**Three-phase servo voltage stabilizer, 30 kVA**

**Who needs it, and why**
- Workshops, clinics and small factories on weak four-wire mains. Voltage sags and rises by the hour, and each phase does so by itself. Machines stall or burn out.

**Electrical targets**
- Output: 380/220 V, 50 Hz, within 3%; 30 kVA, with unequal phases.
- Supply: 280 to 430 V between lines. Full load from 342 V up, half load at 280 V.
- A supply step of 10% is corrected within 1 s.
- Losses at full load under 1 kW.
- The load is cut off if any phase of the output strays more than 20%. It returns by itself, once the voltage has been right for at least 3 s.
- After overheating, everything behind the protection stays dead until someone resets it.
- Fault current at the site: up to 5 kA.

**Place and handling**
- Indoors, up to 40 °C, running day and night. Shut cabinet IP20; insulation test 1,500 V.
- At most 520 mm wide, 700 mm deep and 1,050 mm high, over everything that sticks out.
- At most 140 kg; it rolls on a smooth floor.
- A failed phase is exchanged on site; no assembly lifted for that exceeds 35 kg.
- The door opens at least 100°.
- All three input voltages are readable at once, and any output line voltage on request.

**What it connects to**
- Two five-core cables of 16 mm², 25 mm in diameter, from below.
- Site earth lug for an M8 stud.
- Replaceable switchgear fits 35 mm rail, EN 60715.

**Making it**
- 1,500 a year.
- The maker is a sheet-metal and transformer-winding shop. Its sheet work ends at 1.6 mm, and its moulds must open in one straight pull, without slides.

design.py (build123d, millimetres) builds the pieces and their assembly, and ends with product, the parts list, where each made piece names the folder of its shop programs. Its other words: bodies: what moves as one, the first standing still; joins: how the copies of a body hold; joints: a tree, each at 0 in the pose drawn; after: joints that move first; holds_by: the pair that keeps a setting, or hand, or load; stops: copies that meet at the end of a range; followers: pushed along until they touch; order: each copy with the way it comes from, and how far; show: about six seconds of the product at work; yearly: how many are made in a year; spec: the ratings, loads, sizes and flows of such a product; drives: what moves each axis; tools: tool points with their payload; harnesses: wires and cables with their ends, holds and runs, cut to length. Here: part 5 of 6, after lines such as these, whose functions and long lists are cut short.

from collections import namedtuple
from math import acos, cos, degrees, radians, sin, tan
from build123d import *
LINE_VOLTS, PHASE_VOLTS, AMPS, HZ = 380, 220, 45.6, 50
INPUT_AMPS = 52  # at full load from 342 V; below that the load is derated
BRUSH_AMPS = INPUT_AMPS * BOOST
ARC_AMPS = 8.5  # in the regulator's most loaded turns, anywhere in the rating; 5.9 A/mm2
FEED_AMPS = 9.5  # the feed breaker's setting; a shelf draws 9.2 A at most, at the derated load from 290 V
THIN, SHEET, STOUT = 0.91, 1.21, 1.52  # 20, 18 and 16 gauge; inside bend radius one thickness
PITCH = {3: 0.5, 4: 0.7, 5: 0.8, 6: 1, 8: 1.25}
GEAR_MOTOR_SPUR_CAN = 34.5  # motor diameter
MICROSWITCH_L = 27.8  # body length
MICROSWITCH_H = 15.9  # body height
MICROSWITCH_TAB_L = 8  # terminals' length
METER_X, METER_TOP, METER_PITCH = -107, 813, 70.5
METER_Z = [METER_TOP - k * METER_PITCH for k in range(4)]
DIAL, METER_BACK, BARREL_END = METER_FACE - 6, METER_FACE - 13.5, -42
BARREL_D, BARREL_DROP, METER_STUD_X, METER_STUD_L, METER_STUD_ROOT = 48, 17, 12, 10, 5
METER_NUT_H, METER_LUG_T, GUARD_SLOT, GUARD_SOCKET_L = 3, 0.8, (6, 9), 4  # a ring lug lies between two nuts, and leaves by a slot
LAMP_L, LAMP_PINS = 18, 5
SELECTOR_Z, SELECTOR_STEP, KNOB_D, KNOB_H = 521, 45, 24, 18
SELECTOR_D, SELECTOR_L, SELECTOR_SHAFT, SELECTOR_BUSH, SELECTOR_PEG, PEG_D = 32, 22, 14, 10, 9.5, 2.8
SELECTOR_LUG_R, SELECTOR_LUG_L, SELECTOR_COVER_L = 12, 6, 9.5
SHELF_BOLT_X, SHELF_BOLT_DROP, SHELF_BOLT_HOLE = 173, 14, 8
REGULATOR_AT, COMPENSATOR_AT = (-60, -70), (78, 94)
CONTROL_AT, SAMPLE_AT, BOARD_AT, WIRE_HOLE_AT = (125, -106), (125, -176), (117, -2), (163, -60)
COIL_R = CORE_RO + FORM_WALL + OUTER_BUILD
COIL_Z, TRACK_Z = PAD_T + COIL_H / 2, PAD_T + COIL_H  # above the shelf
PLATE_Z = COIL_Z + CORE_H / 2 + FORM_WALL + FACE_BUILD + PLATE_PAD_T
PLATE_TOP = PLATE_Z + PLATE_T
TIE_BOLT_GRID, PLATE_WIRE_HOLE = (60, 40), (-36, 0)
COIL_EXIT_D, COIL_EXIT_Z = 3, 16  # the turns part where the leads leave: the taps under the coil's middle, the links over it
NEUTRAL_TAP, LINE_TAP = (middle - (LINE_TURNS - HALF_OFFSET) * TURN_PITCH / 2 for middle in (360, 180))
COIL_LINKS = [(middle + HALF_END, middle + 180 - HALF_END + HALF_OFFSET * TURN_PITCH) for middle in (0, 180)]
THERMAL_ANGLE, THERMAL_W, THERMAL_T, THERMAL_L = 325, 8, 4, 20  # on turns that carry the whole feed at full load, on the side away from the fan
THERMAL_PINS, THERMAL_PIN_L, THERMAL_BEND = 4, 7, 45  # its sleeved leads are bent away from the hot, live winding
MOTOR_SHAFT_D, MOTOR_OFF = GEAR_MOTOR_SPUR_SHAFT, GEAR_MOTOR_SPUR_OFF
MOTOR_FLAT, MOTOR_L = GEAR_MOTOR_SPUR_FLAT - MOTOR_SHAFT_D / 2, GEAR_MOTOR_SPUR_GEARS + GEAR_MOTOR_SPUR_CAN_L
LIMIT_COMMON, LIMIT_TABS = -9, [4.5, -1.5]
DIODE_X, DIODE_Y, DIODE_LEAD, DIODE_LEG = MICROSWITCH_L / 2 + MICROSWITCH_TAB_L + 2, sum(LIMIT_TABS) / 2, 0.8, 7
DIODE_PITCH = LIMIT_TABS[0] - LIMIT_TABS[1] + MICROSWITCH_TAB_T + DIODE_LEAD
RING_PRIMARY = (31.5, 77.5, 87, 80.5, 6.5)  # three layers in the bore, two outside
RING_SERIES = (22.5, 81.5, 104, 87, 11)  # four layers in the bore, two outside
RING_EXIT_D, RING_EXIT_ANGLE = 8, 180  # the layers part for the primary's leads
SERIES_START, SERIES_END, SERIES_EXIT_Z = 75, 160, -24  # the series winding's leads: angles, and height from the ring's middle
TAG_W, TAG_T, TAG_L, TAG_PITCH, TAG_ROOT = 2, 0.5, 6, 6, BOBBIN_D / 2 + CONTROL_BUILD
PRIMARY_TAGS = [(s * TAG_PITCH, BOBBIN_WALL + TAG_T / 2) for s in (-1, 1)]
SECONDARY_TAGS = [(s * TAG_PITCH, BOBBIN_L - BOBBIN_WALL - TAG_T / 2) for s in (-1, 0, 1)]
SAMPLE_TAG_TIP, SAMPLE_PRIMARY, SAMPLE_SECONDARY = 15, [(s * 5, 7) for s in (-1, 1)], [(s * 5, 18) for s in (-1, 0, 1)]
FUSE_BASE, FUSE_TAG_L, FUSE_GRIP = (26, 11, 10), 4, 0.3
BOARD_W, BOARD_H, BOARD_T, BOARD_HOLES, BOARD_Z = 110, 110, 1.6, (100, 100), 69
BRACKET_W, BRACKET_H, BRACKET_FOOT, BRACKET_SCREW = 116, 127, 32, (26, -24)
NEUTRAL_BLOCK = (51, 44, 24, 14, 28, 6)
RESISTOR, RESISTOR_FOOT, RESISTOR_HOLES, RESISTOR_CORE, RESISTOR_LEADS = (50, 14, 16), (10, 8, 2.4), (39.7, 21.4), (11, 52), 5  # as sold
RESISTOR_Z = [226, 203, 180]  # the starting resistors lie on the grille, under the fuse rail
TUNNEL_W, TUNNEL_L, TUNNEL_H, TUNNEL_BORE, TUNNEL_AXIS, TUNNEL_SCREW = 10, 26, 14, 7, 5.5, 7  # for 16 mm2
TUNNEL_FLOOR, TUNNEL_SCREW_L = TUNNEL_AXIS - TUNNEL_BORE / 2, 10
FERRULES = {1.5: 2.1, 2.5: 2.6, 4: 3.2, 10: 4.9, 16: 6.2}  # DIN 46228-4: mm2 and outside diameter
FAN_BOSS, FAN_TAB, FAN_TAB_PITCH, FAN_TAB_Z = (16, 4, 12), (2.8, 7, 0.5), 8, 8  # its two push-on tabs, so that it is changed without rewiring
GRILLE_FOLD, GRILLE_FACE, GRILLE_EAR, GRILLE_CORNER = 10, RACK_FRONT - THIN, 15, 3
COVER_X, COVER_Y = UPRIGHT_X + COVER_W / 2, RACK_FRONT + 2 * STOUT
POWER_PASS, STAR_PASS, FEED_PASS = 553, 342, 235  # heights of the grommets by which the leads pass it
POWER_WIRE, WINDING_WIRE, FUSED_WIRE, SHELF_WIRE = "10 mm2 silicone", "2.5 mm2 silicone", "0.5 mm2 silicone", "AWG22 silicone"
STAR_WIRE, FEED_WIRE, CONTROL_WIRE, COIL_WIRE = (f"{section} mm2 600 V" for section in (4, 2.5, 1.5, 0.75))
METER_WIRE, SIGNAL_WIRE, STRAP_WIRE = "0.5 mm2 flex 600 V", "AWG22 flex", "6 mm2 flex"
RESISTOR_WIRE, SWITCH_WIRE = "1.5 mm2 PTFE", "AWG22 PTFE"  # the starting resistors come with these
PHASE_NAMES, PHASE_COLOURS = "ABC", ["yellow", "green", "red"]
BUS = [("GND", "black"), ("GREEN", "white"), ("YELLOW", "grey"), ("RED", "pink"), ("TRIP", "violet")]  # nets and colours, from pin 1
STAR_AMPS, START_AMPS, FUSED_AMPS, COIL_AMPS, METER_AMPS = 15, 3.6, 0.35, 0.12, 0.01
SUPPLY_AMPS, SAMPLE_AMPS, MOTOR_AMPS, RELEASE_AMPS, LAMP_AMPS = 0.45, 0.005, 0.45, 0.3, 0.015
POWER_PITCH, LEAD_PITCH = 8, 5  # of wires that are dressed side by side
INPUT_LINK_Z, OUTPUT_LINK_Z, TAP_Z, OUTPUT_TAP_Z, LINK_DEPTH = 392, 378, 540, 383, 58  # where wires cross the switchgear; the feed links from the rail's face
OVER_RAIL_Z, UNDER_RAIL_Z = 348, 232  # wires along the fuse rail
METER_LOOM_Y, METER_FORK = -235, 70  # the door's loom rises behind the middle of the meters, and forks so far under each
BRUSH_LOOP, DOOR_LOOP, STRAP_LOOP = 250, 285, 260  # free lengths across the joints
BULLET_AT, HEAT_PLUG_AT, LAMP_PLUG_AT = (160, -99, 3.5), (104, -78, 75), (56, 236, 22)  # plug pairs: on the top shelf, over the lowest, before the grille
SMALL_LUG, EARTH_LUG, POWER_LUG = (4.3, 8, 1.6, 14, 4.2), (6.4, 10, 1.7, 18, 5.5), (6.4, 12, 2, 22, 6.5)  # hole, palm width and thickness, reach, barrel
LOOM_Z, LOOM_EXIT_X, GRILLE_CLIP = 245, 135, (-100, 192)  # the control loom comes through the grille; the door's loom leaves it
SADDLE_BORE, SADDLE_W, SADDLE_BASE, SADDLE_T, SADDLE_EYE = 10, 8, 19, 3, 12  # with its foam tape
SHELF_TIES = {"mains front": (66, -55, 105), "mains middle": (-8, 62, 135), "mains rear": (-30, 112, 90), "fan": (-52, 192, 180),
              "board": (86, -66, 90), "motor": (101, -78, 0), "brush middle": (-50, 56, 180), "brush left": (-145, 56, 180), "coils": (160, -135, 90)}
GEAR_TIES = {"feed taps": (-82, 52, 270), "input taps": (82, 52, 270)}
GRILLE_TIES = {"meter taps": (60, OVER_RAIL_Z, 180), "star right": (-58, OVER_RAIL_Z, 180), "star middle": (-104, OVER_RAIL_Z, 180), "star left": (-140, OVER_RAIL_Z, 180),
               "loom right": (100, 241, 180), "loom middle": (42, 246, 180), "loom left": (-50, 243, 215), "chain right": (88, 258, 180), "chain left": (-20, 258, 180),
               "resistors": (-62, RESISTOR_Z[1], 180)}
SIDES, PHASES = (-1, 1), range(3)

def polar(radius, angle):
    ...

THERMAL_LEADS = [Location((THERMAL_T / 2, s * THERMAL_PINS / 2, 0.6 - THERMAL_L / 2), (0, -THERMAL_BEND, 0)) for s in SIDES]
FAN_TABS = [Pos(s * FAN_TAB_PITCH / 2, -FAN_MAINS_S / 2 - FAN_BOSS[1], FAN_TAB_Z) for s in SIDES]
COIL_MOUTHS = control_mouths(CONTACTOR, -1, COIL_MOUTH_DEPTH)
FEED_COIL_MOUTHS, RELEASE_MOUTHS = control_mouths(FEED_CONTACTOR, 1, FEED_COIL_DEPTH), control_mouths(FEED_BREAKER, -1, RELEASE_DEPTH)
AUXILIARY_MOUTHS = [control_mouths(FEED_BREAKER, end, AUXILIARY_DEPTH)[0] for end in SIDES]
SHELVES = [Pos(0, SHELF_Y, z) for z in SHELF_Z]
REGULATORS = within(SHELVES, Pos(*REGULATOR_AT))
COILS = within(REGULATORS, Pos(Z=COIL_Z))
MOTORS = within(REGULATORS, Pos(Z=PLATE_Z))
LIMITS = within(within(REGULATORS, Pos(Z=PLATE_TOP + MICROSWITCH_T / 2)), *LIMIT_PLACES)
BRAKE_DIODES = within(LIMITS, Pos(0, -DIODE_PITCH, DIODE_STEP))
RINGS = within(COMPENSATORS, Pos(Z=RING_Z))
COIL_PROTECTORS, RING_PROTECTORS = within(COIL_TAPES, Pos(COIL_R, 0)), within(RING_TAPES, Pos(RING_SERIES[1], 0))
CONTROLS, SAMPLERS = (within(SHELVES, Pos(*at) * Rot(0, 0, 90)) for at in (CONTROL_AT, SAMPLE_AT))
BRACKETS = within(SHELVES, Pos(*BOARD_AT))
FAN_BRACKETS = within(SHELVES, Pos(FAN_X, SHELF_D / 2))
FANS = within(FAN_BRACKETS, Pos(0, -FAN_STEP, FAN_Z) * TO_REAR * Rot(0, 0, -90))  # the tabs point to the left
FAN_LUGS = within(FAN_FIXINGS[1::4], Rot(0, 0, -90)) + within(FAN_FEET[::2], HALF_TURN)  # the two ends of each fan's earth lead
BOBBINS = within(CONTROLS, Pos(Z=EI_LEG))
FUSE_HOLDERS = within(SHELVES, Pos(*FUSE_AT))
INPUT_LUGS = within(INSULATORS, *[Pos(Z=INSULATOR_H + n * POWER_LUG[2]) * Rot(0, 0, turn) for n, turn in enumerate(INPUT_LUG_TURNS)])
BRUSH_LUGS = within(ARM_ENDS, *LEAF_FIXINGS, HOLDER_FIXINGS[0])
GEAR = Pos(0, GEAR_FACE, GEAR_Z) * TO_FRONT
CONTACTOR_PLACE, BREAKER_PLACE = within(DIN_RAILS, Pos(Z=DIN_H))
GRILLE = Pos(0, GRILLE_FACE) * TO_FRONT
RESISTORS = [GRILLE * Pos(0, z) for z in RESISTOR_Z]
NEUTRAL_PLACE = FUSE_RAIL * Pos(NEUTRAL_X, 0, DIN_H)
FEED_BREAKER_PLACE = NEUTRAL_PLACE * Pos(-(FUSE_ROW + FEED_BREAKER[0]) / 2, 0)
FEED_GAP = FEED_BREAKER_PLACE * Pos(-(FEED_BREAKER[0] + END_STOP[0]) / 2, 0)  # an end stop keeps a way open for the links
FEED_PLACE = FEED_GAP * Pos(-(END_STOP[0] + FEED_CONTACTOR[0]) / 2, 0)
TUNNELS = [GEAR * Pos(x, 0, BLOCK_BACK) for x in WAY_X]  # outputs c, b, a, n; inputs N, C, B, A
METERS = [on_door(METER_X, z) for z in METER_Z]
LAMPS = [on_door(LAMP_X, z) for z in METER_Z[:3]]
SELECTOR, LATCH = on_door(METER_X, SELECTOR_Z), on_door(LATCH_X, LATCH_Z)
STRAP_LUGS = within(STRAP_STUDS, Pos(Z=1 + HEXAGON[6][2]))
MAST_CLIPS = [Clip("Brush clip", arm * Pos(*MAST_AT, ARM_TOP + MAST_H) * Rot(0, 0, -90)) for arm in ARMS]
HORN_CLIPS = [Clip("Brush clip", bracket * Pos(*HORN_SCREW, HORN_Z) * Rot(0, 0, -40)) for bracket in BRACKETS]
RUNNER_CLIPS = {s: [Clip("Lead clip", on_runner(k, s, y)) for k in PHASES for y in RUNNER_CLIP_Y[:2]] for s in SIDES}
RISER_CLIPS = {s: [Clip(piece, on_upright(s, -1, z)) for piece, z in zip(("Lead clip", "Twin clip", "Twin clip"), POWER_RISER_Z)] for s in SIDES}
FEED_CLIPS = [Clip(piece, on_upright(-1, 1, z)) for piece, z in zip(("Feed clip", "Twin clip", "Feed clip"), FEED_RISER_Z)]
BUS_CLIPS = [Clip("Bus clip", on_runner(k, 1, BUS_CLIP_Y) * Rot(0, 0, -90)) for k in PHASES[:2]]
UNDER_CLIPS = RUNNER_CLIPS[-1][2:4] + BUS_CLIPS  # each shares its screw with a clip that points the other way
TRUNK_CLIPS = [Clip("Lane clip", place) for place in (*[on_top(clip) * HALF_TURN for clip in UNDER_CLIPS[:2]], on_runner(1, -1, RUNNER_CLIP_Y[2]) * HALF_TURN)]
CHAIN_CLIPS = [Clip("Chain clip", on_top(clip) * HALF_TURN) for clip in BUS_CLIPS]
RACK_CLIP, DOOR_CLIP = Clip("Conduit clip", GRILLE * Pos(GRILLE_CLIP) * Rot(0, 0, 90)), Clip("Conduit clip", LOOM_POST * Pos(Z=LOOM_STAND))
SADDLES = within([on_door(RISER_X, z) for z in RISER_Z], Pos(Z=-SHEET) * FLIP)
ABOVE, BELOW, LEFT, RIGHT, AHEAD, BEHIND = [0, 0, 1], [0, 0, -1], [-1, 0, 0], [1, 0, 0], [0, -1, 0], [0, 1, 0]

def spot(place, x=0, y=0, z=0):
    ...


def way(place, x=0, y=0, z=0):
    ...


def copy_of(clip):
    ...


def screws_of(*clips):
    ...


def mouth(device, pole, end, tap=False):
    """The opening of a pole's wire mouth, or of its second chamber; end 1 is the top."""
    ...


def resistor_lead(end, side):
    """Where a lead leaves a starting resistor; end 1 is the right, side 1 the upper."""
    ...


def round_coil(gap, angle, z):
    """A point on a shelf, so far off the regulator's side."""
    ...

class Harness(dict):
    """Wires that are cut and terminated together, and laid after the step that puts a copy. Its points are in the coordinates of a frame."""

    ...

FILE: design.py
# ---------------------------------------------------------------- on each shelf, laid at the bench
def drive_harness(k):
    """From the board under the shelf and up through the regulator's bore to the limit switches, and from their commons down to the motor."""
    n, late = k + 1, {"after": f"Board screw-{4 * k + 4}"}
    h = Harness(f"Drive {n}", f"Limit screw-{4 * k + 4}", REGULATORS[k])
    hole, low, under = PLATE_WIRE_HOLE[0], PLATE_TOP + 2.5, -SHEET - 8
    can, _, tied = h.hold("can", (MOTOR_OFF - GEAR_MOTOR_SPUR_CAN / 2 - 2.5, 0, PLATE_Z - MOTOR_L + 14), BELOW, tie=f"Motor case-{n}")
    h.hold("plate", (hole + 13, 0, low), RIGHT, by="glue", on=f"Motor plate-{n}")
    h.dress("can", (can, 0, tied + 10), (hole - 1, 0, PLATE_Z - 10), (hole - 1, 0, low), "plate", cover="white sleeve")
    x, y, z = h.plug("board", k, "motor", **late)
    grommet_x, grommet_y = (a - b for a, b in zip(WIRE_HOLE_AT, REGULATOR_AT))
    h.tie("motor", f"Shelf-{n}", SHELVES[k], SHELF_TIES, -SHEET - 1.7, **late)
    h.dress("can", (can, 0, 14), (-2, 0, 4), (0, 0, under), "motor", (grommet_x, grommet_y, under), (x, grommet_y, z), "board", cover="twisted")
    for j, (s, side, other, net, colour) in enumerate(((1, "rear", "front", "GND", "black"), (-1, "front", "rear", "MOTOR", "red"))):
        place, switch, (_, diode) = LIMITS[2 * k + j], f"Limit switch-{2 * k + j + 1}", limit_diodes(2 * k + j + 1)
        closed, common, cathode, tag = (f"{side} {name}" for name in ("closed", "common", "cathode", "tag"))
        x, y, z = h.end(closed, switch, "solder", place, (MICROSWITCH_L / 2 + MICROSWITCH_TAB_L, LIMIT_TABS[0] + 1, 1.6 * s), RIGHT)
        h.dress("plate", (-12, 3 * s, low), (-19, 28 * s, z), (x - 10, y - 10 * s, z), (x - 10, y + s, z), closed)
        x, y, z = h.end(common, switch, "solder", place, (LIMIT_COMMON, -MICROSWITCH_H / 2 - MICROSWITCH_TAB_L, 0), AHEAD)
        h.dress("plate", (-14, s, low), (-8, 13 * s, low), (x - 1, 13 * s, z), common)
        back_x, _, back_z = h.end(cathode, diode, "solder", BRAKE_DIODES[2 * k + j], (DIODE_X - DIODE_LEG / 2, DIODE_Y - (DIODE_PITCH + DIODE_LEAD) / 2, 0), AHEAD)
        h.dress(cathode, (back_x - 1, 20 * s, back_z), (-14, -14 * s, low + 4 + s), (x - 2, -11 * s, z + 1), f"{other} common")
        x, y, z = h.end(tag, f"Motor case-{n}", "solder", MOTORS[k], (MOTOR_OFF - 1.5, 11 * s, -MOTOR_L - 4), LEFT)
        h.dress("can", (can, 4 * s, z + 2), (x - 10, y, z), tag)
        h.wire(net, f"board.{2 - j}", closed, SHELF_WIRE, colour, MOTOR_AMPS)
        h.wire(f"MOTOR_{side.upper()}", common, tag, SHELF_WIRE, colour, MOTOR_AMPS)
        h.wire(f"MOTOR_{other.upper()}", cathode, f"{other} common", SHELF_WIRE, "white", MOTOR_AMPS)
    return h


def brush_harness(k):
    """A pigtail over each leaf; and two leads in one sleeve, which coil and uncoil round the arm's axis between the mast and the horn."""
    n, late = k + 1, {"after": screws_of(HORN_CLIPS[k])[0]}
    h = Harness(f"Brush leads {n}", f"Brush lug-{6 * k + 5}", SHELVES[k])
    axis_x, axis_y = REGULATOR_AT
    x, y, top = h.clip("mast", MAST_CLIPS[k], after=screws_of(MAST_CLIPS[k])[0])
    for j, (s, side) in enumerate(((1, "right"), (-1, "left"))):
        first, leaf, holder = 6 * k + 3 * j, f"Brush spring-{2 * k + j + 1}", f"Brush holder-{2 * k + j + 1}"
        lead, root, tip = (h.lug(f"{side} {name}", on, f"Brush lug-{first + i + 1}", BRUSH_LUGS[first + i], SMALL_LUG)
                           for i, (name, on) in enumerate((("lead", leaf), ("root", leaf), ("holder", holder))))
        h.dress(f"{side} lead", (axis_x, axis_y, lead[2]), (x + 21, y, top - 24), (x + 23, y, top), "mast")
        h.dress(f"{side} root", (root[0], root[1] - 14 * s, root[2]), (tip[0] - 20 * s, tip[1] - 12 * s, tip[2] + 20),
                (tip[0] + 13 * s, tip[1] - 8 * s, tip[2] + 20), (tip[0] + 13 * s, *tip[1:]), f"{side} holder")
        h.wire(f"P{j + 1}", f"{side} lead", f"strip.P{j + 1}", WINDING_WIRE, "white", BRUSH_AMPS)
        h.wire(f"P{j + 1}", f"{side} root", f"{side} holder", WINDING_WIRE, "brown", BRUSH_AMPS)
    x, y, _ = h.clip("horn", HORN_CLIPS[k], **late)
    h.loop("mast", BRUSH_LOOP, [round_coil(r - COIL_R, angle, top) for r, angle in ((42, 190), (48, 270), (92, 335))], "horn", cover="white sleeve")
    bar_x, bar_y, _ = h.hold("bracket", (9 - BRACKET_W / 2, 4.3, BOARD_Z), BELOW, BRACKETS[k], tie=f"Board bracket-{n}", **late)  # round the bar beside its window
    for name in ("brush middle", "brush left"):
        tie_x, tie_y, low = h.tie(name, f"Shelf-{n}", SHELVES[k], SHELF_TIES, 4.3, **late)
    h.dress("horn", (x + 10, y + 13, top), (bar_x + 4, bar_y + 3, top + 2), (bar_x, bar_y + 3, BRACKET_H - 10), "bracket", (bar_x, bar_y + 2, 22), round_coil(7, 39, 12), round_coil(4, 52, low), round_coil(8, 75, low),
            "brush middle", "brush left", cover="white sleeve")
    _, y, z = h.strip("strip", k, 1, "P1", "P2", **late)
    h.dress("brush left", (tie_x - 32, tie_y, low), (tie_x - 32, y, z), "strip")
    return h


def winding_harness(k):
    """The leads of both rings, and with them the fused 220 V for the fan and the two small transformers. Their neutral is a second tail of the regulator's tap."""
    n, phase, colour, coil = k + 1, PHASE_NAMES[k], PHASE_COLOURS[k], f"Regulator winding-{k + 1}"
    h = Harness(f"Shelf mains {n}", f"Control fuse-{n}", SHELVES[k])

    def tap(name, angle, z, turn, on=coil, place=COILS[k], radius=COIL_R + 2.2):
        """A lead that leaves along its ring's side; turn 1 is anticlockwise."""
        return h.end(name, on, "lead", place * Rot(0, 0, angle), (radius, 0, z), (0, turn, 0))

    for j, (start, end) in enumerate(COIL_LINKS, 1):
        middle, step = (start + end) / 2, (end - start) / 4
        _, _, z = tap(f"link {j} start", start, COIL_EXIT_Z, 1)
        tap(f"link {j} end", end, COIL_EXIT_Z, -1)
        h.hold(f"link {j}", round_coil(2.2, middle, z), polar(1, middle + 90), by="tape", on=coil)
        h.dress(f"link {j} start", round_coil(4, middle - 1.5 * step, z), round_coil(4, middle - step / 2, z), f"link {j}",
                round_coil(4, middle + step / 2, z), round_coil(4, middle + 1.5 * step, z), f"link {j} end")
        h.wire(f"LINK{j}", f"link {j} start", f"link {j} end", WINDING_WIRE, colour, ARC_AMPS)

    x, y, z = h.end("primary", f"Primary winding-{n}", "lead", RINGS[k] * Rot(0, 0, RING_EXIT_ANGLE), {"P1": (RING_PRIMARY[1], 2, 0), "P2": (RING_PRIMARY[1], -2, 0)}, RIGHT)
    mouth_x, to_y, to_z = h.strip("primary poles", k, -1, "P1", "P2")
    h.dress("primary", (x - 28, y, z), (mouth_x + 45, to_y, to_z), "primary poles", cover="ties")
    for pole in ("P1", "P2"):
        h.wire(pole, f"primary.{pole}", f"primary poles.{pole}", WINDING_WIRE, "white", BRUSH_AMPS)
    tap("series start", SERIES_START, SERIES_EXIT_Z, -1, f"Series winding-{n}", RINGS[k], RING_SERIES[1] + 3.4)
    h.lug("insulator", f"Input insulator-{n}", f"Input lug-{2 * k + 1}", INPUT_LUGS[2 * k], POWER_LUG, after=f"Input lug-{2 * k + 1}")
    h.dress("series start", "insulator")
    h.wire(f"IN_{phase}", "series start", "insulator", POWER_WIRE, colour, INPUT_AMPS)
    x, y, z = h.end("series end", f"Series winding-{n}", "lead", RINGS[k] * Rot(0, 0, SERIES_END), (RING_SERIES[1], 0, SERIES_EXIT_Z), RIGHT)
    _, to_y, to_z = h.strip("out pole", k, -1, "OUT")
    h.dress("series end", (x - 22, y + 8, z), (mouth_x + 35, to_y, to_z), "out pole")
    h.wire(f"OUT_{phase}", "series end", "out pole", POWER_WIRE, colour, INPUT_AMPS)

    front, _, rear, fan_tie = (h.tie(name, f"Shelf-{n}", SHELVES[k], SHELF_TIES, rise) for name, rise in (("mains front", 3), ("mains middle", 3), ("mains rear", 3.8), ("fan", 2.1)))
    tap("neutral tap", NEUTRAL_TAP, -COIL_EXIT_Z, 1)
    x, y, z = tap("line tap", LINE_TAP, -COIL_EXIT_Z, -1)
    h.dress("neutral tap", round_coil(5, NEUTRAL_TAP + 8, z), round_coil(12, THERMAL_ANGLE - 3, 3), round_coil(12, THERMAL_ANGLE + 22, 3), "mains front")
    h.dress("mains front", round_coil(-4, 17, 3), round_coil(0, 27, 3), round_coil(12, 36, 3), round_coil(14, 50, 3), "mains middle", (rear[0], rear[1] - 28, 3), "mains rear", cover="ties")
    h.dress("line tap", (x + 50, y + 26, z), (rear[0], rear[1] - 25, rear[2]), "mains rear")
    _, to_y, to_z = h.strip("regulator poles", k, -1, "FEED", "STAR")
    h.dress("mains rear", (rear[0], to_y - 4, rear[2]), (mouth_x + 40, to_y, to_z), "regulator poles")
    h.wire(f"FEED_{phase}", "line tap", "regulator poles.FEED", WINDING_WIRE, colour, FEED_AMPS)
    h.wire("N", "neutral tap", "regulator poles.STAR", WINDING_WIRE, "blue", STAR_AMPS)

    h.strip("control pole", k, -1, "CONTROL")
    for name, s in zip(("fuse in", "fuse out"), SIDES):
        x, y, z = h.end(name, f"Fuse clips-{n}", "solder", FUSE_HOLDERS[k], (s * (FUSE_BASE[0] / 2 + FUSE_TAG_L), 0, FUSE_BASE[2] + TAG_T / 2), (s, 0, 0))
    h.dress("control pole", "fuse in")
    h.wire(f"AUX_{phase}", "control pole", "fuse in", CONTROL_WIRE, colour, FUSED_AMPS)
    h.dress("fuse out", (x + 9, y, z), (x + 9, *fan_tie[1:]), "fan")
    h.dress("mains rear", (rear[0] + 4, rear[1] + 35, 2), (x + 14, *fan_tie[1:]), "fan", cover="twisted")
    x, y, z = h.end("fan tabs", f"Fan frame-{n}", f"spade {FAN_TAB[0]}", FANS[k], {pin: spot(tab, 0, -FAN_TAB[1] / 2) for pin, tab in zip("LN", FAN_TABS)}, AHEAD, after=f"Bracket screw-{2 * n}")
    h.dress("fan", (x - 42, *fan_tie[1:]), (x - 42, y, z), "fan tabs", cover="ties")
    (x, line_y, z), (_, neutral_y, _) = (h.end(f"control {pin}", f"Bobbin-{n}", "solder", BOBBINS[k], (u, TAG_ROOT + TAG_L, v), BEHIND) for pin, (u, v) in zip("LN", PRIMARY_TAGS[::-1]))
    for pin, y, reach, (u, v) in zip("LN", (line_y, neutral_y), (14, 8), SAMPLE_PRIMARY):
        _, to_y, to_z = h.end(f"sampler {pin}", f"Sample coil-{n}", "solder", SAMPLERS[k], (u, SAMPLE_TAG_TIP, v), BEHIND)
        h.dress(f"control {pin}", (x - 12, y, z), (front[0] + 6, y + 6, 2), "mains front")
        h.dress(f"control {pin}", (x - reach, y, z), (x - reach, to_y, to_z), f"sampler {pin}")
    tap("neutral tail", NEUTRAL_TAP, -COIL_EXIT_Z - 3.2, 1, radius=COIL_R + 1.2)
    h.dress("neutral tail", round_coil(3, NEUTRAL_TAP + 5, COIL_Z - COIL_EXIT_Z - 4), round_coil(22, THERMAL_ANGLE - 8, 2), (x - 25, to_y, 2), "sampler N")
    for start, end in (("fuse out", "fan tabs.L"), ("fan tabs.L", "control L"), ("control L", "sampler L")):
        h.wire(f"FUSED_{phase}", start, end, FUSED_WIRE, colour, FUSED_AMPS)
    for start, end in (("neutral tail", "sampler N"), ("sampler N", "control N"), ("control N", "fan tabs.N")):
        h.wire("N", start, end, FUSED_WIRE, "blue", FUSED_AMPS)
    if k == 0:  # the top shelf feeds the contactors' coils
        tie_x, tie_y, low = h.tie("coils", "Shelf-1", SHELVES[0], SHELF_TIES, 1)
        h.end("bullet", None, "bullet", SHELVES[0], BULLET_AT, AHEAD, mates="Relay chain.bullet", after=screws_of(CHAIN_CLIPS[-1])[0])
        h.dress("sampler L", (x, SAMPLE_AT[1] - 5, to_z), (x, tie_y - 18, 12), (tie_x - 18, tie_y - 18, 9), (tie_x, tie_y - 18, low), "coils", "bullet")
        h.wire("FUSED_A", "sampler L", "bullet", FUSED_WIRE, colour, COIL_AMPS)
    return h

def board_harness(k):
    """Both secondaries and the thermal switches; the lowest shelf's loop goes on by a plug to the switches in the starting resistors."""
    n = k + 1
    h = Harness(f"Board leads {n}", f"Control fuse-{n}", SHELVES[k])
    tie_x, tie_y, low = h.tie("board", f"Shelf-{n}", SHELVES[k], SHELF_TIES, 3.1)
    before, behind = (tie_x, tie_y - 12, low), (tie_x, tie_y + 10, low)
    for header, on, place, tip, tags, nets, colour, amps, cover in (
            ("supply", f"Bobbin-{n}", BOBBINS[k], TAG_ROOT + TAG_L, SECONDARY_TAGS, ("IN1", "GND", "IN2"), "orange", SUPPLY_AMPS, None),
            ("sample", f"Sample coil-{n}", SAMPLERS[k], SAMPLE_TAG_TIP, SAMPLE_SECONDARY, ("S1", "GND", "S2"), "grey", SAMPLE_AMPS, "white sleeve")):
        _, y, z = h.end(f"{header} tags", on, "solder", place, {net: (u, tip, v) for net, (u, v) in zip(nets, tags)}, BEHIND)
        h.dress(f"{header} tags", (tie_x - 6, y, z), *[(tie_x - 6, tie_y - 32, z)] * bool(cover), before, "board", cover=cover)
        x, y, z = h.plug(header, k, header)
        h.dress("board", behind, (x, y - 24, z), header)
        for pin, net in enumerate(nets, 1):
            h.wire(net, f"{header} tags.{net}", f"{header}.{pin}", SHELF_WIRE, "black" if net == "GND" else colour, amps)
    pins, out = {pin: spot(place, z=-THERMAL_PIN_L) for pin, place in zip("12", THERMAL_LEADS)}, way(THERMAL_LEADS[0], z=-1)
    _, _, z = h.end("coil switch", f"Thermal switch-{n}", "solder", COIL_PROTECTORS[k], pins, out)
    h.dress("coil switch", round_coil(17, THERMAL_ANGLE, z - 10), (tie_x - 14, tie_y - 34, z - 12), before, "board", cover="twisted")
    x, y, z = h.end("ring switch", f"Ring thermal switch-{n}", "lead", RING_PROTECTORS[k], pins, out)
    h.dress("board", behind, round_coil(7, 18, 20), (x + 4, y - 16, z - 22), (x - 2, y - 6, z - 7), "ring switch", cover="twisted")
    x, y, z = h.plug("thermal", k, "thermal")
    h.dress("board", behind, (x, y - 24, z), "thermal", cover="twisted")
    loop = [("HOT", "thermal.1", "ring switch.1"), ("HOT_RING", "ring switch.2", "coil switch.1"), ("GND", "coil switch.2", "thermal.2")]
    if k == PHASES[-1]:
        x, y, z = h.end("heat plug", None, "JST SM 2", SHELVES[k], HEAT_PLUG_AT, BEHIND, mates="Control loom.heat plug", after=screws_of(CHAIN_CLIPS[-1])[0])
        h.dress("board", behind, (tie_x + 4, y + 28, z - 20), (x, y + 28, z), "heat plug", cover="twisted")
        loop[:1] = [("HOT", "thermal.1", "heat plug.1"), ("HOT_RESISTORS", "heat plug.2", "ring switch.1")]
    for net, start, end in loop:
        h.wire(net, start, end, SHELF_WIRE, "white", SAMPLE_AMPS)
    return h


def fan_earth(k):
    n = k + 1
    h = Harness(f"Fan earth {n}", f"Fan lug-{n + 3}", FAN_BRACKETS[k])
    x, y, z = h.lug("fan", f"Fan frame-{n}", f"Fan lug-{n}", FAN_LUGS[k], SMALL_LUG)
    _, to_y, to_z = h.lug("shelf", f"Fan bracket-{n}", f"Fan lug-{n + 3}", FAN_LUGS[k + 3], SMALL_LUG)
    h.dress("fan", (x - 16, y, z), (x - 22, to_y + 8, z), (x - 18, to_y + 1, to_z), "shelf")
    h.wire("PE", "fan", "shelf", FEED_WIRE, "green-yellow", 0)
    return h


# ---------------------------------------------------------------- the rack
def block_end(h, name, n):
    """A ferrule under the site cables' terminal block."""
    return h.end(name, "Terminal housing-1", "ferrule", TUNNELS[n], (0, -TUNNEL_L / 2, TUNNEL_FLOOR + FERRULES[10] / 2), AHEAD)


def plate_links():
    """From the terminal block to the breaker, and from the contactor back to it, in nested bows."""
    h = Harness("Plate links", "Block screw-2")
    for k, (phase, colour) in enumerate(zip(PHASE_NAMES, PHASE_COLOURS)):
        for net, n, device, z, amps in (("SUPPLY", 7 - k, "breaker", INPUT_LINK_Z - k * POWER_PITCH, INPUT_AMPS), ("LOAD", 2 - k, "contactor", OUTPUT_LINK_Z - (2 - k) * POWER_PITCH, AMPS)):
            start, end = f"{net.lower()} {phase}", f"{device} {phase}"
            h.dress(start, (*block_end(h, start, n)[:2], z), (*h.pole(end, device, k, -1)[:2], z), end)
            h.wire(f"{net}_{phase}", start, end, POWER_WIRE, colour, amps)
    return h


def power_riser(s):
    """Three leads of 10 mm2 in a lane: on the right from the breaker to the shelves' insulators, on the left from their strips to the contactor."""
    name, device, net = ("Input", "breaker", "IN") if s > 0 else ("Output", "contactor", "OUT")
    h = Harness(f"{name} riser", screws_of(RISER_CLIPS[s][-1])[0])
    low, middle, high = (h.clip(level, clip) for level, clip in zip(("low", "middle", "high"), RISER_CLIPS[s]))
    lane, _, top = h.hold("grommet", (s * COVER_X, COVER_Y + 6, POWER_PASS), AHEAD)
    poles = [h.pole(f"{device} {phase}", device, k, 1) for k, phase in enumerate(PHASE_NAMES)]
    h.hold("fork", (s * (SHELF_BOLT_X + 8), poles[0][1], top), (-s, 0, 0))
    h.dress("low", "middle")
    h.dress("middle", "high", (lane, high[1], top), "grommet", (lane, poles[0][1], top), "fork", cover="ties")
    for k, (phase, colour, (pole_x, pole_y, _)) in enumerate(zip(PHASE_NAMES, PHASE_COLOURS, poles)):
        shelf, front, rear = f"shelf {phase}", f"front {phase}", f"rear {phase}"
        h.clip(front, RUNNER_CLIPS[s][2 * k])
        x, y, z = h.clip(rear, RUNNER_CLIPS[s][2 * k + 1])
        if s > 0:
            from_x, from_y, from_z = h.lug(shelf, f"Input insulator-{k + 1}", f"Input lug-{2 * k + 2}", INPUT_LUGS[2 * k + 1], POWER_LUG, after=f"Input lug-{2 * k + 2}")
            over_edge = [(from_x + 6, from_y - 16, from_z), (x + 2, from_y - 40, from_z - 25)]
        else:
            _, from_y, from_z = h.strip(shelf, k, 1, "OUT")
            over_edge = [(x - 1, from_y, from_z)]
        h.dress(shelf, *over_edge, (x, y + 35, z), rear)
        h.dress(rear, *[(x + 8, y - back, z) for back in (40, 85) if s > 0 and k < 2], front)  # it bows over the boards' wires
        riser_x, riser_y, _ = (middle, middle, low)[k]
        h.dress(front, (riser_x, riser_y, z), ("grommet", "middle", "low")[k])
        h.dress("fork", (pole_x, pole_y, top - s * (k - 1) * POWER_PITCH), f"{device} {phase}")
        h.wire(f"{net}_{phase}", f"{device} {phase}", shelf, POWER_WIRE, colour, INPUT_AMPS)
    return h


def panel_wiring():
    """Between the switchgear plate and the fuse rail: the neutral, the taps for the feeds and the meters, and the starting resistors."""
    h = Harness("Panel wiring", "Rail screw-6")
    for name, n, pole in (("load", 3, 3), ("supply", 4, 5)):
        x, y, _ = block_end(h, f"{name} N", n)
        _, to_y, z = h.end(f"block {name}", "Neutral terminal-1", "ferrule", NEUTRAL_PLACE, mouth(NEUTRAL_BLOCK, pole, 1), BEHIND)
        h.dress(f"{name} N", (x, y, INPUT_LINK_Z + 20), (x, to_y, OVER_RAIL_Z + 20), f"block {name}")
        h.wire("N", f"{name} N", f"block {name}", POWER_WIRE, "blue", INPUT_AMPS)

    for s, name, device in ((-1, "feed taps", "contactor"), (1, "input taps", "breaker")):  # over the device and down beside it, sleeved as far as their fuses
        x, y, z = h.tie(name, "Switchgear plate-1", GEAR, GEAR_TIES, 4.4)
        for k, phase in enumerate(PHASE_NAMES):
            tap_x, tap_y, _ = h.pole(f"{name} {phase}", device, k, 1, tap=True)
            h.dress(f"{name} {phase}", (tap_x, tap_y, TAP_Z + (1 + s * (k - 1)) * LEAD_PITCH), (x, tap_y, TAP_Z), f"{name} fork")
        h.hold(f"{name} fork", (x, tap_y + 16, TAP_Z), BEHIND)
        h.dress(f"{name} fork", (x, y, TAP_Z), name, cover="white sleeve")
    tie_x, tie_y, _ = h.tie("meter taps", "Grille-1", GRILLE, GRILLE_TIES, 3.9)
    to_x, to_y, _ = h.fuses("input fuses", 3, 1)
    h.dress("input taps", (x, y, z - 12), (x, y - 32, z - 45), (x, y - 32, OVER_RAIL_Z + 16), (x, tie_y, OVER_RAIL_Z), "meter taps",
            (tie_x - 14, tie_y, OVER_RAIL_Z), (to_x, to_y, OVER_RAIL_Z + 6), "input fuses", cover="white sleeve")
    fork = h.hold("feed fork", (-x - 2, y - 42, OUTPUT_LINK_Z - 6), BELOW)
    h.dress("feed taps", (-x, y, z - 12), (*fork[:2], z - 55), "feed fork", cover="white sleeve")
    to_x, to_y, _ = h.fuses("output fuses", 0, 1)
    taps = [h.pole(f"output taps {phase}", "contactor", k, -1, tap=True) for k, phase in enumerate(PHASE_NAMES)]
    _, y, _ = h.hold("output fork", (taps[-1][0] + 22, taps[-1][1] - 2, OUTPUT_TAP_Z), RIGHT)
    h.dress("output fork", (to_x, y, OUTPUT_TAP_Z), (to_x, to_y, OVER_RAIL_Z + 2), "output fuses", cover="white sleeve")

    h.tie("resistors", "Grille-1", GRILLE, GRILLE_TIES, 3.2)
    for k, (phase, colour) in enumerate(zip(PHASE_NAMES, PHASE_COLOURS)):
        h.dress(f"output taps {phase}", (*taps[k][:2], OUTPUT_TAP_Z - (2 - k) * LEAD_PITCH), "output fork")
        h.wire(f"LOAD_{phase}", f"output taps {phase}", f"output fuses.{phase}", FEED_WIRE, colour, METER_AMPS)
        h.wire(f"IN_{phase}", f"input taps {phase}", f"input fuses.{phase}", FEED_WIRE, colour, METER_AMPS)
        h.pole(f"feed breaker {phase}", "feed breaker", k, 1)
        h.dress("feed fork", f"feed breaker {phase}")
        h.wire(f"OUT_{phase}", f"feed taps {phase}", f"feed breaker {phase}", STAR_WIRE, colour, FEED_AMPS)
        start, end, gap = f"link {phase} start", f"link {phase} end", spot(FEED_GAP, z=LINK_DEPTH + (2 - k) * LEAD_PITCH)[:2]
        h.dress(start, (*h.pole(start, "feed breaker", k, -1, tap=True)[:2], UNDER_RAIL_Z), (*gap, UNDER_RAIL_Z), (*gap, STAR_PASS),
                (*h.pole(end, "feed contactor", k, 1, tap=True)[:2], STAR_PASS), end)
        h.wire(f"AUX_{phase}", start, end, FEED_WIRE, colour, FEED_AMPS)
        h.end(f"resistor {phase}", f"Starting resistor-{k + 1}", "lead", RESISTORS[k], {pin: resistor_lead(-1, s) for pin, s in zip("12", SIDES)}, LEFT)
        h.dress(f"resistor {phase}", "resistors")
        for pin, net, device, rank in (("1", "AUX", "feed breaker", k), ("2", "FEED", "feed contactor", 5 - k)):
            x, y, _ = h.pole(f"start {device} {phase}", device, k, -1)
            h.dress("resistors", (min(x, GRILLE_TIES["resistors"][0] - 12), y, RESISTOR_Z[1] + 15 - 3 * rank), f"start {device} {phase}")
            h.wire(f"{net}_{phase}", f"resistor {phase}.{pin}", f"start {device} {phase}", RESISTOR_WIRE, "white", START_AMPS)
    for k in PHASES[:2]:  # the resistors' thermal switches are crimped in series
        splice = f"splice {k + 1}"
        h["ends"][splice] = {"by": "splice", "at": spot(GRILLE, RESISTOR[0] + 10, sum(RESISTOR_Z[k:k + 2]) / 2, RESISTOR[2] / 2), "along": RIGHT}
        for lead in (h.switch_lead(k, -1), h.switch_lead(k + 1, 1)):
            h.dress(lead, splice)
            h.wire(f"HOT_{PHASE_NAMES[k]}", lead, splice, SWITCH_WIRE, "white", SAMPLE_AMPS)
    return h


def feed_harness():
    """Each shelf's feed, star lead and control supply, along the middle runner and up and down the rear upright; and the contactors' coils."""
    h = Harness("Shelf feeds", screws_of(FEED_CLIPS[-1])[0])
    right, _, left = (h.tie(f"star {name}", "Grille-1", GRILLE, GRILLE_TIES, 4.7) for name in ("right", "middle", "left"))
    x, y, _ = h.neutrals("star", 1)
    h.dress("star", (x, y, OVER_RAIL_Z), (right[0] + 14, *right[1:]), "star right", "star middle", "star left")
    for name, z in (("upper grommet", STAR_PASS), ("lower grommet", FEED_PASS)):
        h.hold(name, (-COVER_X, COVER_Y - 6, z), BEHIND)
    h.dress("star left", (left[0] - 12, *left[1:]), (-SHELF_BOLT_X - 8, left[1] - 24, STAR_PASS), (-COVER_X, left[1] - 22, STAR_PASS), "upper grommet", cover="ties")
    trunk, _, _ = (h.clip(name, clip) for name, clip in zip(("front", "middle", "rear"), TRUNK_CLIPS))
    h.dress("upper grommet", "front", "middle", "rear", cover="ties")
    h.dress("lower grommet", (-COVER_X, COVER_Y + 45, FEED_PASS), (trunk[0] - 3, trunk[1] - 28, trunk[2]), "front", cover="ties")
    clips = [h.clip(f"riser {phase}", clip) for phase, clip in zip(PHASE_NAMES, FEED_CLIPS[::-1])]
    h.dress("rear", (*clips[1][:2], trunk[2]), "riser B", "riser A", cover="ties")
    h.dress("rear", (*clips[2][:2], trunk[2]), "riser C", cover="ties")
    for k, (phase, colour) in enumerate(zip(PHASE_NAMES, PHASE_COLOURS)):
        shelf = f"shelf {phase}"
        _, y, z = h.strip(shelf, k, 1, "FEED", "STAR", "CONTROL")
        h.dress(f"riser {phase}", (*clips[k][:2], z), (clips[k][0] + 32, y, z), shelf, cover="ties")
        for name, end, level, grommet_ in (("control", 1, STAR_PASS, "upper grommet"), ("feed", -1, FEED_PASS, "lower grommet")):
            x, y, _ = h.pole(f"{name} {phase}", "feed contactor", k, end, tap=end < 0)
            h.dress(f"{name} {phase}", (x, y, level + end * (k - 1) * LEAD_PITCH), (-COVER_X, y, level + end * (k - 1) * 3), grommet_)
        h.wire(f"FEED_{phase}", f"feed {phase}", f"{shelf}.FEED", FEED_WIRE, colour, FEED_AMPS)
        h.wire("N", f"star.{phase}", f"{shelf}.STAR", STAR_WIRE, "blue", FEED_AMPS)
        h.wire(f"AUX_{phase}", f"control {phase}", f"{shelf}.CONTROL", CONTROL_WIRE, colour, FUSED_AMPS)

    for pin, small, large in zip(("A1", "A2"), FEED_COIL_MOUTHS, COIL_MOUTHS):  # each of the small coil's terminals takes a twin ferrule
        x, y, _ = h.end(f"small {pin}", "Feed contactor-1", "ferrule", FEED_PLACE, small, BEHIND)
        h.end(f"large {pin}", "Contactor base-1", "ferrule", CONTACTOR_PLACE, large, AHEAD)
        h.dress(f"small {pin}", (x, y, OVER_RAIL_Z), f"large {pin}")
    h.dress("star middle", (x, y, OVER_RAIL_Z - 4), "small A2")
    x, y, _ = h.end("coil N", "Neutral terminal-1", "ferrule", NEUTRAL_PLACE, mouth(NEUTRAL_BLOCK, 4, 1), BEHIND)
    h.dress("coil N", (x, y, OVER_RAIL_Z - 16), (x, *right[1:]), "star right")
    x, y, _ = h.end("contact", "Feed breaker-1", "ferrule", FEED_BREAKER_PLACE, AUXILIARY_MOUTHS[1], BEHIND)
    to_x, to_y, _ = spot(FEED_PLACE, *FEED_COIL_MOUTHS[0])
    h.dress("contact", (x, y, OVER_RAIL_Z), (to_x, y + 4, OVER_RAIL_Z), (to_x, to_y, OVER_RAIL_Z - 14), "small A1")
    for net, start, pin, colour in (("COIL", "contact", "A1", "red"), ("N", "coil N", "A2", "blue")):
        h.wire(net, start, f"small {pin}", COIL_WIRE, colour, COIL_AMPS)
        h.wire(net, f"small {pin}", f"large {pin}", COIL_WIRE, colour, COIL_AMPS)
    return h


def board_bus():
    """Two like cables of five wires in the right lane, for the lamps and the shunt release."""
    h = Harness("Board bus", screws_of(CHAIN_CLIPS[-1])[0])
    for k, clip in enumerate(BUS_CLIPS):
        start, hold, end = f"out {PHASE_NAMES[k]}", f"runner {PHASE_NAMES[k]}", f"in {PHASE_NAMES[k + 1]}"
        (x, _, top), (lane, y, _), (_, _, bottom) = h.plug(start, k, "bus out"), h.clip(hold, clip), h.plug(end, k + 1, "bus in")
        h.dress(start, (x, y, top), (lane + 2, y, top - 14), hold, (lane + 2, y, bottom + 14), (x, y, bottom), end, cover="white sleeve")
        for pin, (net, colour) in enumerate(BUS, 1):
            h.wire("GREEN_OUT>GREEN_IN" if net == "GREEN" else net, f"{start}.{pin}", f"{end}.{pin}", SIGNAL_WIRE, colour, RELEASE_AMPS)
    return h


def relay_chain():
    """One wire of 220 V from the top shelf through the three boards' relays, and on through the grille to the feed breaker's auxiliary contact."""
    h = Harness("Relay chain", screws_of(CHAIN_CLIPS[-1])[0])
    plugs = [h.plug(f"relay {phase}", k, "relay") for k, phase in enumerate(PHASE_NAMES)]
    x = plugs[0][0]
    for k, clip in enumerate(CHAIN_CLIPS):
        start, hold, end = f"relay {PHASE_NAMES[k]}", f"runner {PHASE_NAMES[k]}", f"relay {PHASE_NAMES[k + 1]}"
        lane, y, _ = h.clip(hold, clip)
        h.dress(start, (x, y, plugs[k][2]), (lane, y, plugs[k][2] - 10), hold, (lane, y, plugs[k + 1][2] + 10), (x, y, plugs[k + 1][2]), end)
        h.wire("CHAIN_OUT>CHAIN_IN", f"{start}.2", f"{end}.1", COIL_WIRE, "red", COIL_AMPS)
    from_x, from_y, z = h.end("bullet", None, "bullet", SHELVES[0], BULLET_AT, BEHIND, mates="Shelf mains 1.bullet")
    h.dress("bullet", (from_x, from_y + 25, z), (x, from_y + 22, plugs[0][2]), "relay A")
    h.wire("FUSED_A>CHAIN_IN", "bullet", "relay A.1", COIL_WIRE, "red", COIL_AMPS)
    right, left = (h.tie(f"chain {name}", "Grille-1", GRILLE, GRILLE_TIES, 1.4) for name in ("right", "left"))
    to_x, to_y, z = h.end("contact", "Feed breaker-1", "ferrule", FEED_BREAKER_PLACE, AUXILIARY_MOUTHS[0], AHEAD)
    h.dress("relay C", (LOOM_EXIT_X, GRILLE_FACE + 40, LOOM_Z + 7), (LOOM_EXIT_X, GRILLE_FACE - 14, LOOM_Z + 7), (right[0] + 14, *right[1:]), "chain right", "chain left",
            (left[0] - 16, *left[1:]), (left[0] - 40, to_y + 8, z - 20), (to_x, to_y, z - 20), "contact")
    h.wire("CHAIN_OUT", "relay C.2", "contact", COIL_WIRE, "red", COIL_AMPS)
    return h


def control_loom():
    """From the lowest board through the grille: the lamps as far as the door's plug, the shunt release, and the starting resistors' thermal switches."""
    h = Harness("Control loom", screws_of(CHAIN_CLIPS[-1])[0])
    _, fork_y, _ = h.hold("fork", (LOOM_EXIT_X, GRILLE_FACE + 70, LOOM_Z), AHEAD)
    for header in ("bus out", "release"):
        x, y, z = h.plug(header, 2, header)
        h.dress(header, (x, y - 30, z), (LOOM_EXIT_X, fork_y + 20, LOOM_Z), "fork", cover="ties")
    h.end("heat plug", None, "JST SM 2", SHELVES[2], HEAT_PLUG_AT, AHEAD, mates="Board leads 3.heat plug")
    h.dress("heat plug", "fork")
    right, _, _ = (h.tie(f"loom {name}", "Grille-1", GRILLE, GRILLE_TIES, rise) for name, rise in (("right", 3.2), ("middle", 1.6), ("left", 1.6)))
    h.dress("fork", (LOOM_EXIT_X, GRILLE_FACE - 22, LOOM_Z - 2), (right[0] + 14, *right[1:]), "loom right", cover="white sleeve")
    x, y, z = h.end("shunt release", "Feed breaker-1", "ferrule", FEED_BREAKER_PLACE, dict(zip(("C1", "C2"), RELEASE_MOUTHS)), AHEAD)
    h.dress("loom right", "loom middle", "loom left", (x, y, z - 26), "shunt release", cover="twisted")
    for pin, (net, colour) in enumerate((BUS[-1], BUS[0]), 1):
        h.wire(net, f"release.{pin}", f"shunt release.C{pin}", SIGNAL_WIRE, colour, RELEASE_AMPS)
    h.end("lamp plug", None, "JST SM 4", GRILLE, LAMP_PLUG_AT, RIGHT, mates="Door loom.lamp plug", after=screws_of(RACK_CLIP)[0])
    h.dress("loom right", "lamp plug")
    for pin, (net, colour) in enumerate(BUS[:4], 1):
        h.wire("GREEN_OUT>GREEN" if net == "GREEN" else net, f"bus out.{pin}", f"lamp plug.{pin}", SIGNAL_WIRE, colour, 2 * LAMP_AMPS)
    for pin, (net, k, side) in enumerate((("HOT", 0, 1), ("HOT_RESISTORS", 2, -1)), 1):
        lead = h.switch_lead(k, side)
        h.dress(lead, "loom right")
        h.wire(net, lead, f"heat plug.{pin}", SWITCH_WIRE, "white", SAMPLE_AMPS)
    return h


# ---------------------------------------------------------------- the door
def door_loom():
    """Laid on the door at the bench. Once that hangs, the loom's tail crosses the hinge in a loop, and goes to the meters' fuses and the lamps' plug."""
    h, late = Harness("Door loom", "Loom nut-2"), {"after": screws_of(RACK_CLIP)[0]}
    h.end("lamp plug", None, "JST SM 4", GRILLE, LAMP_PLUG_AT, LEFT, mates="Control loom.lamp plug", **late)
    ends = {"input fuses": h.fuses("input fuses", 3, -1, **late), "neutral": h.neutrals("neutral", -1, **late), "output fuses": h.fuses("output fuses", 0, -1, **late)}
    x, y, _ = ends["output fuses"]
    h.hold("right fork", (0, y - 6, UNDER_RAIL_Z), LEFT)
    h.hold("left fork", (x + 4, y - 6, RESISTOR_Z[1] + 8), BELOW)
    h.dress("lamp plug", "right fork")
    h.dress("input fuses", (*ends["input fuses"][:2], UNDER_RAIL_Z), "right fork")
    h.dress("right fork", (x + 4, y - 6, UNDER_RAIL_Z), "left fork", cover="ties")
    h.dress("neutral", "left fork")
    h.dress("output fuses", "left fork")
    rack_x, rack_y, rack_z = h.clip("rack", RACK_CLIP, **late)
    h.dress("left fork", (x + 4, y - 6, rack_z), (rack_x + 22, rack_y, rack_z), "rack", cover="white spiral")
    x, y, z = h.clip("door", DOOR_CLIP)
    h.loop("rack", DOOR_LOOP, [(x + 12, (y + rack_y) / 2, rack_z - 10), (x, y, z - 100)], "door", cover="white spiral")
    for n, saddle in enumerate(SADDLES, 1):
        x, y, z = h.hold(f"saddle {n}", (0, 0, SADDLE_EYE), BEHIND, saddle, by=f"Loom clamp-{n}")
    fork = h.hold("selector fork", (METER_X - 42, y + 22, SELECTOR_Z + 16), (3, 2, 1))
    h.dress("door", "saddle 1", "saddle 2", (x, y, z + 20), "selector fork", (METER_X, METER_LOOM_Y, fork[2] + 16), "fork C", "fork B", "fork A", cover="ties")

    def stud(name, k, s):
        return h.end(name, f"Meter terminals-{k + 1}", "ring M4", METERS[k], (s * METER_STUD_X, -BARREL_DROP, BARREL_END - METER_NUT_H), AHEAD, row=BEHIND)

    def selector(name, n):
        return h.end(name, "Selector body-1", "solder", SELECTOR, (*polar(SELECTOR_LUG_R, SELECTOR_STEP * n), -SHEET - SELECTOR_L - SELECTOR_LUG_L), BELOW)

    for n, (s, name) in enumerate(((1, "right"), (-1, "left"))):
        (x, _, z), (_, y, _) = selector(f"selector {name}", n), stud(f"output {name}", 3, s)
        h.dress(f"selector {name}", (x, y, z), f"output {name}")
        h.wire(f"SELECTED_{n + 1}", f"selector {name}", f"output {name}", METER_WIRE, "black", METER_AMPS)
    for k, (phase, colour, pin) in enumerate(zip(PHASE_NAMES, PHASE_COLOURS, (4, 2, 3))):
        x, y, z = selector(f"selector {phase}", 4 - k)
        h.dress("selector fork", (x, y + 13 + 3 * k, z), f"selector {phase}")
        h.wire(f"LOAD_METER_{phase}", f"output fuses.{phase}", f"selector {phase}", METER_WIRE, colour, METER_AMPS)
        _, _, fork_z = h.hold(f"fork {phase}", (METER_X, METER_LOOM_Y, METER_Z[k] - METER_FORK), ABOVE)
        for s, name, net, source, shade in ((-1, "line", f"IN_METER_{phase}", "input fuses", colour), (1, "neutral", "N", "neutral", "blue")):
            x, y, _ = stud(f"{name} {phase}", k, s)
            h.dress(f"fork {phase}", (METER_X + s, METER_LOOM_Y - 1, fork_z + 10), (x, y, fork_z + 30), f"{name} {phase}")
            h.wire(net, f"{source}.{phase}", f"{name} {phase}", METER_WIRE, shade, METER_AMPS)
        lamp, (net, shade) = f"lamp {k + 1}", BUS[pin - 1]
        x, y, z = h.end(lamp, f"Lamp holder-{k + 1}", "solder", LAMPS[k], {pole: (s * LAMP_PINS / 2, 0, -LAMP_L - 6) for pole, s in zip("AK", SIDES)}, BELOW)
        h.dress(f"fork {phase}", (METER_X + 4, METER_LOOM_Y + 3, fork_z + 20), (x, y + 28, z), lamp, cover="twisted")
        h.wire(net, f"lamp plug.{pin}", f"{lamp}.A", SIGNAL_WIRE, shade, LAMP_AMPS)
        h.wire("GND", f"lamp {k + 2}.K" if k < 2 else "lamp plug.1", f"{lamp}.K", SIGNAL_WIRE, "black", 2 * LAMP_AMPS)
    return h


def earth_strap():
    h = Harness("Earth strap", "Strap lug-2")
    x, y, z = h.lug("door", "Strap stud-2", "Strap lug-2", STRAP_LUGS[1], EARTH_LUG)
    to_x, to_y, _ = h.lug("floor", "Strap stud-1", "Strap lug-1", STRAP_LUGS[0], EARTH_LUG, after="Strap lug-1")
    h.loop("door", STRAP_LOOP, [(x + 20, y + 20, z + 35), (to_x - 10, to_y - 25, z - 40)], "floor")
    h.wire("PE", "door", "floor", STRAP_WIRE, "green-yellow", 0)
    return h


# ================================================================ product
def names(piece, count, group=0):
    """The copies of a piece that come count at a time, for one shelf, castor or meter."""
    return [f"{piece}-{group * count + n + 1}" for n in range(count)]


def thread(male, d, start, end, pitch=None):
    return {"male": male, "d": d, "pitch": pitch or PITCH[d], "from": list(start), "to": list(end)}


def made(material, finish, *pieces, **more):
    return {piece: {"folder": piece.lower().replace(" ", "_"), "material": material, "finish": finish, **more} for piece in pieces}


def unit(name, material, finish, grams, *threads, **more):
    return {"bought": name, "material": material, "finish": finish, "grams": grams, **({"threads": list(threads)} if threads else {}), **more}


def stud_unit(d, length, grams):
    return unit(f"weld stud M{d} x {length}, ISO 13918 PT, steel 4.8, copper plated", "mild steel S235", "copper plated steel", grams, thread(True, d, (0, 0, 1), (0, 0, length)))


def put(pieces, direction=None, travel=40):
    pieces = [pieces] if isinstance(pieces, str) else pieces
    return {"put": pieces, "from": direction, "travel": travel} if direction else {"put": pieces}


def steered(pieces, *moves):
    """What goes in round corners; the moves lead from its place outward."""
    return {**put(pieces), "path": [list(move) for move in moves]}


def wound(piece):
    return {"put": [piece], "in_place": "wound"}


def clip_steps(clips, direction):
    """Clips that come from one side, those that lie under others first, and then their screws."""
    layers = [[copy_of(clip) for clip in clips if (clip in UNDER_CLIPS) == under] for under in (True, False)]
    return [put(pieces, direction) for pieces in (*layers, screws_of(*clips)) if pieces]


def built(name, steps, direction, travel):
    """A group that is built aside and then goes in."""
    return [{"group": name, "steps": steps}, put(f"@{name}", direction, travel)]


PAINT = "#dededc paint"
CASTOR_UNIT = "swivel castor, top plate 92 x 64, 75 x 28 rubber, 75 kg"
METER_UNIT = "panel voltmeter 80 x 65, rectifier type, 0 to 450 V AC"
LAMP_UNIT = "panel indicator lamp 8 mm, domed LED, 12 V DC 15 mA"
SELECTOR_UNIT = "rotary voltmeter switch, 2 poles, 3 positions at 45 deg, 400 V 2 A, M10 bush, with knob and terminal cover"
LATCH_UNIT = "flush swing-handle cabinet latch 28 x 87, cam 45"
MOTOR_UNIT = "gear motor 37 mm, 12 V, 10 rpm, 1 N m, suppressed by a capacitor from each brush to the can"
LIMIT_UNIT = "lever microswitch V3, roller lever 25 mm, 5 A 250 V"
BOBBIN_UNIT = "two-chamber bobbin for EI 57, stack 24, with five solder tags"
HOLDER_UNIT = "chassis holder for a fuse 5 x 20, 250 V 6.3 A, solder tags"
FAN_UNIT = "mains axial fan 120 x 120 x 38, 230 V 20 W, 160 m3/h, with two tabs 2.8 x 0.5"
BREAKER_UNIT = "miniature circuit breaker with toggle, 3-pole C63, 400 V, 6 kA, twin-chamber terminals"
CONTACTOR_UNIT = "contactor 3-pole 65 A, coil 220 V AC, twin-chamber terminals"
FEED_UNIT = "contactor 3-pole 9 A (20 A AC-1), coil 220 V AC, twin-chamber terminals"
FEED_BREAKER_UNIT = (f"protective circuit breaker for unbalanced loads, 3-pole, 6.3 to 10 A, set to {FEED_AMPS} A, magnetic trip 130 A, 400 V, 50 kA, "
                     "with shunt release 12 V DC 3 W, one auxiliary make contact and twin-chamber terminals")
SAMPLE_UNIT = "transformer EI 30 with foot strap, 220 V to 2 x 13 V off load, 1.5 VA, short-circuit proof"
RESISTOR_UNIT = "wirewound resistor in an aluminium case, 100 ohm, 50 W, with leads and a thermal switch that opens at 85 C"
GLAND_UNIT = "cable gland M40 x 1.5, cable 22 to 32 mm, nylon, IP68, with locknut and blanking disc"
FLANGE_BOLT = unit("hex flange bolt M6 x 12, class 8.8, zinc plated, DIN 6921, serrated", "steel, class 8.8", "zinc steel", 7.5, thread(True, 6, (0, 0, -2), (0, 0, -12)))
FLANGE_NUTS = {d: unit(f"serrated flange nut M{d}, class 8, zinc plated, DIN 6923", "steel, class 8", "zinc steel", grams, thread(False, d, (0, 0, 0), (0, 0, d))) for d, grams in ((4, 1.46), (6, 3.8), (8, 8))}
POSTS = ["Left post-1", "Right post-1", "Right post-2", "Left post-2"]  # in the order of CORNERS
UPRIGHTS = ["Left upright-1", "Right upright-1", "Left rear upright-1", "Right rear upright-1"]
COVERS = ["Left lane cover-1", "Right lane cover-1"]
LENSES = ["Red lens-1", "Green lens-1", "Yellow lens-1"]


def arm_copies(k):
    counts = {"Motor shaft": 1, "Arm shaft": 1, "Shaft set screw": 1, "Brush arm": 1, "Arm screw": 2, "Brush spring": 2, "Brush holder": 2,
              "Carbon brush": 2, "Brush plate": 2, "Brush washer": 4, "Brush screw": 4, "Brush lug": 6,
              "Leaf washer": 4, "Leaf screw": 4, "Leaf nut": 4, "Holder washer": 4, "Holder screw": 4}
    return [copy for piece, count in counts.items() for copy in names(piece, count, k)] + [copy_of(MAST_CLIPS[k]), *screws_of(MAST_CLIPS[k])]
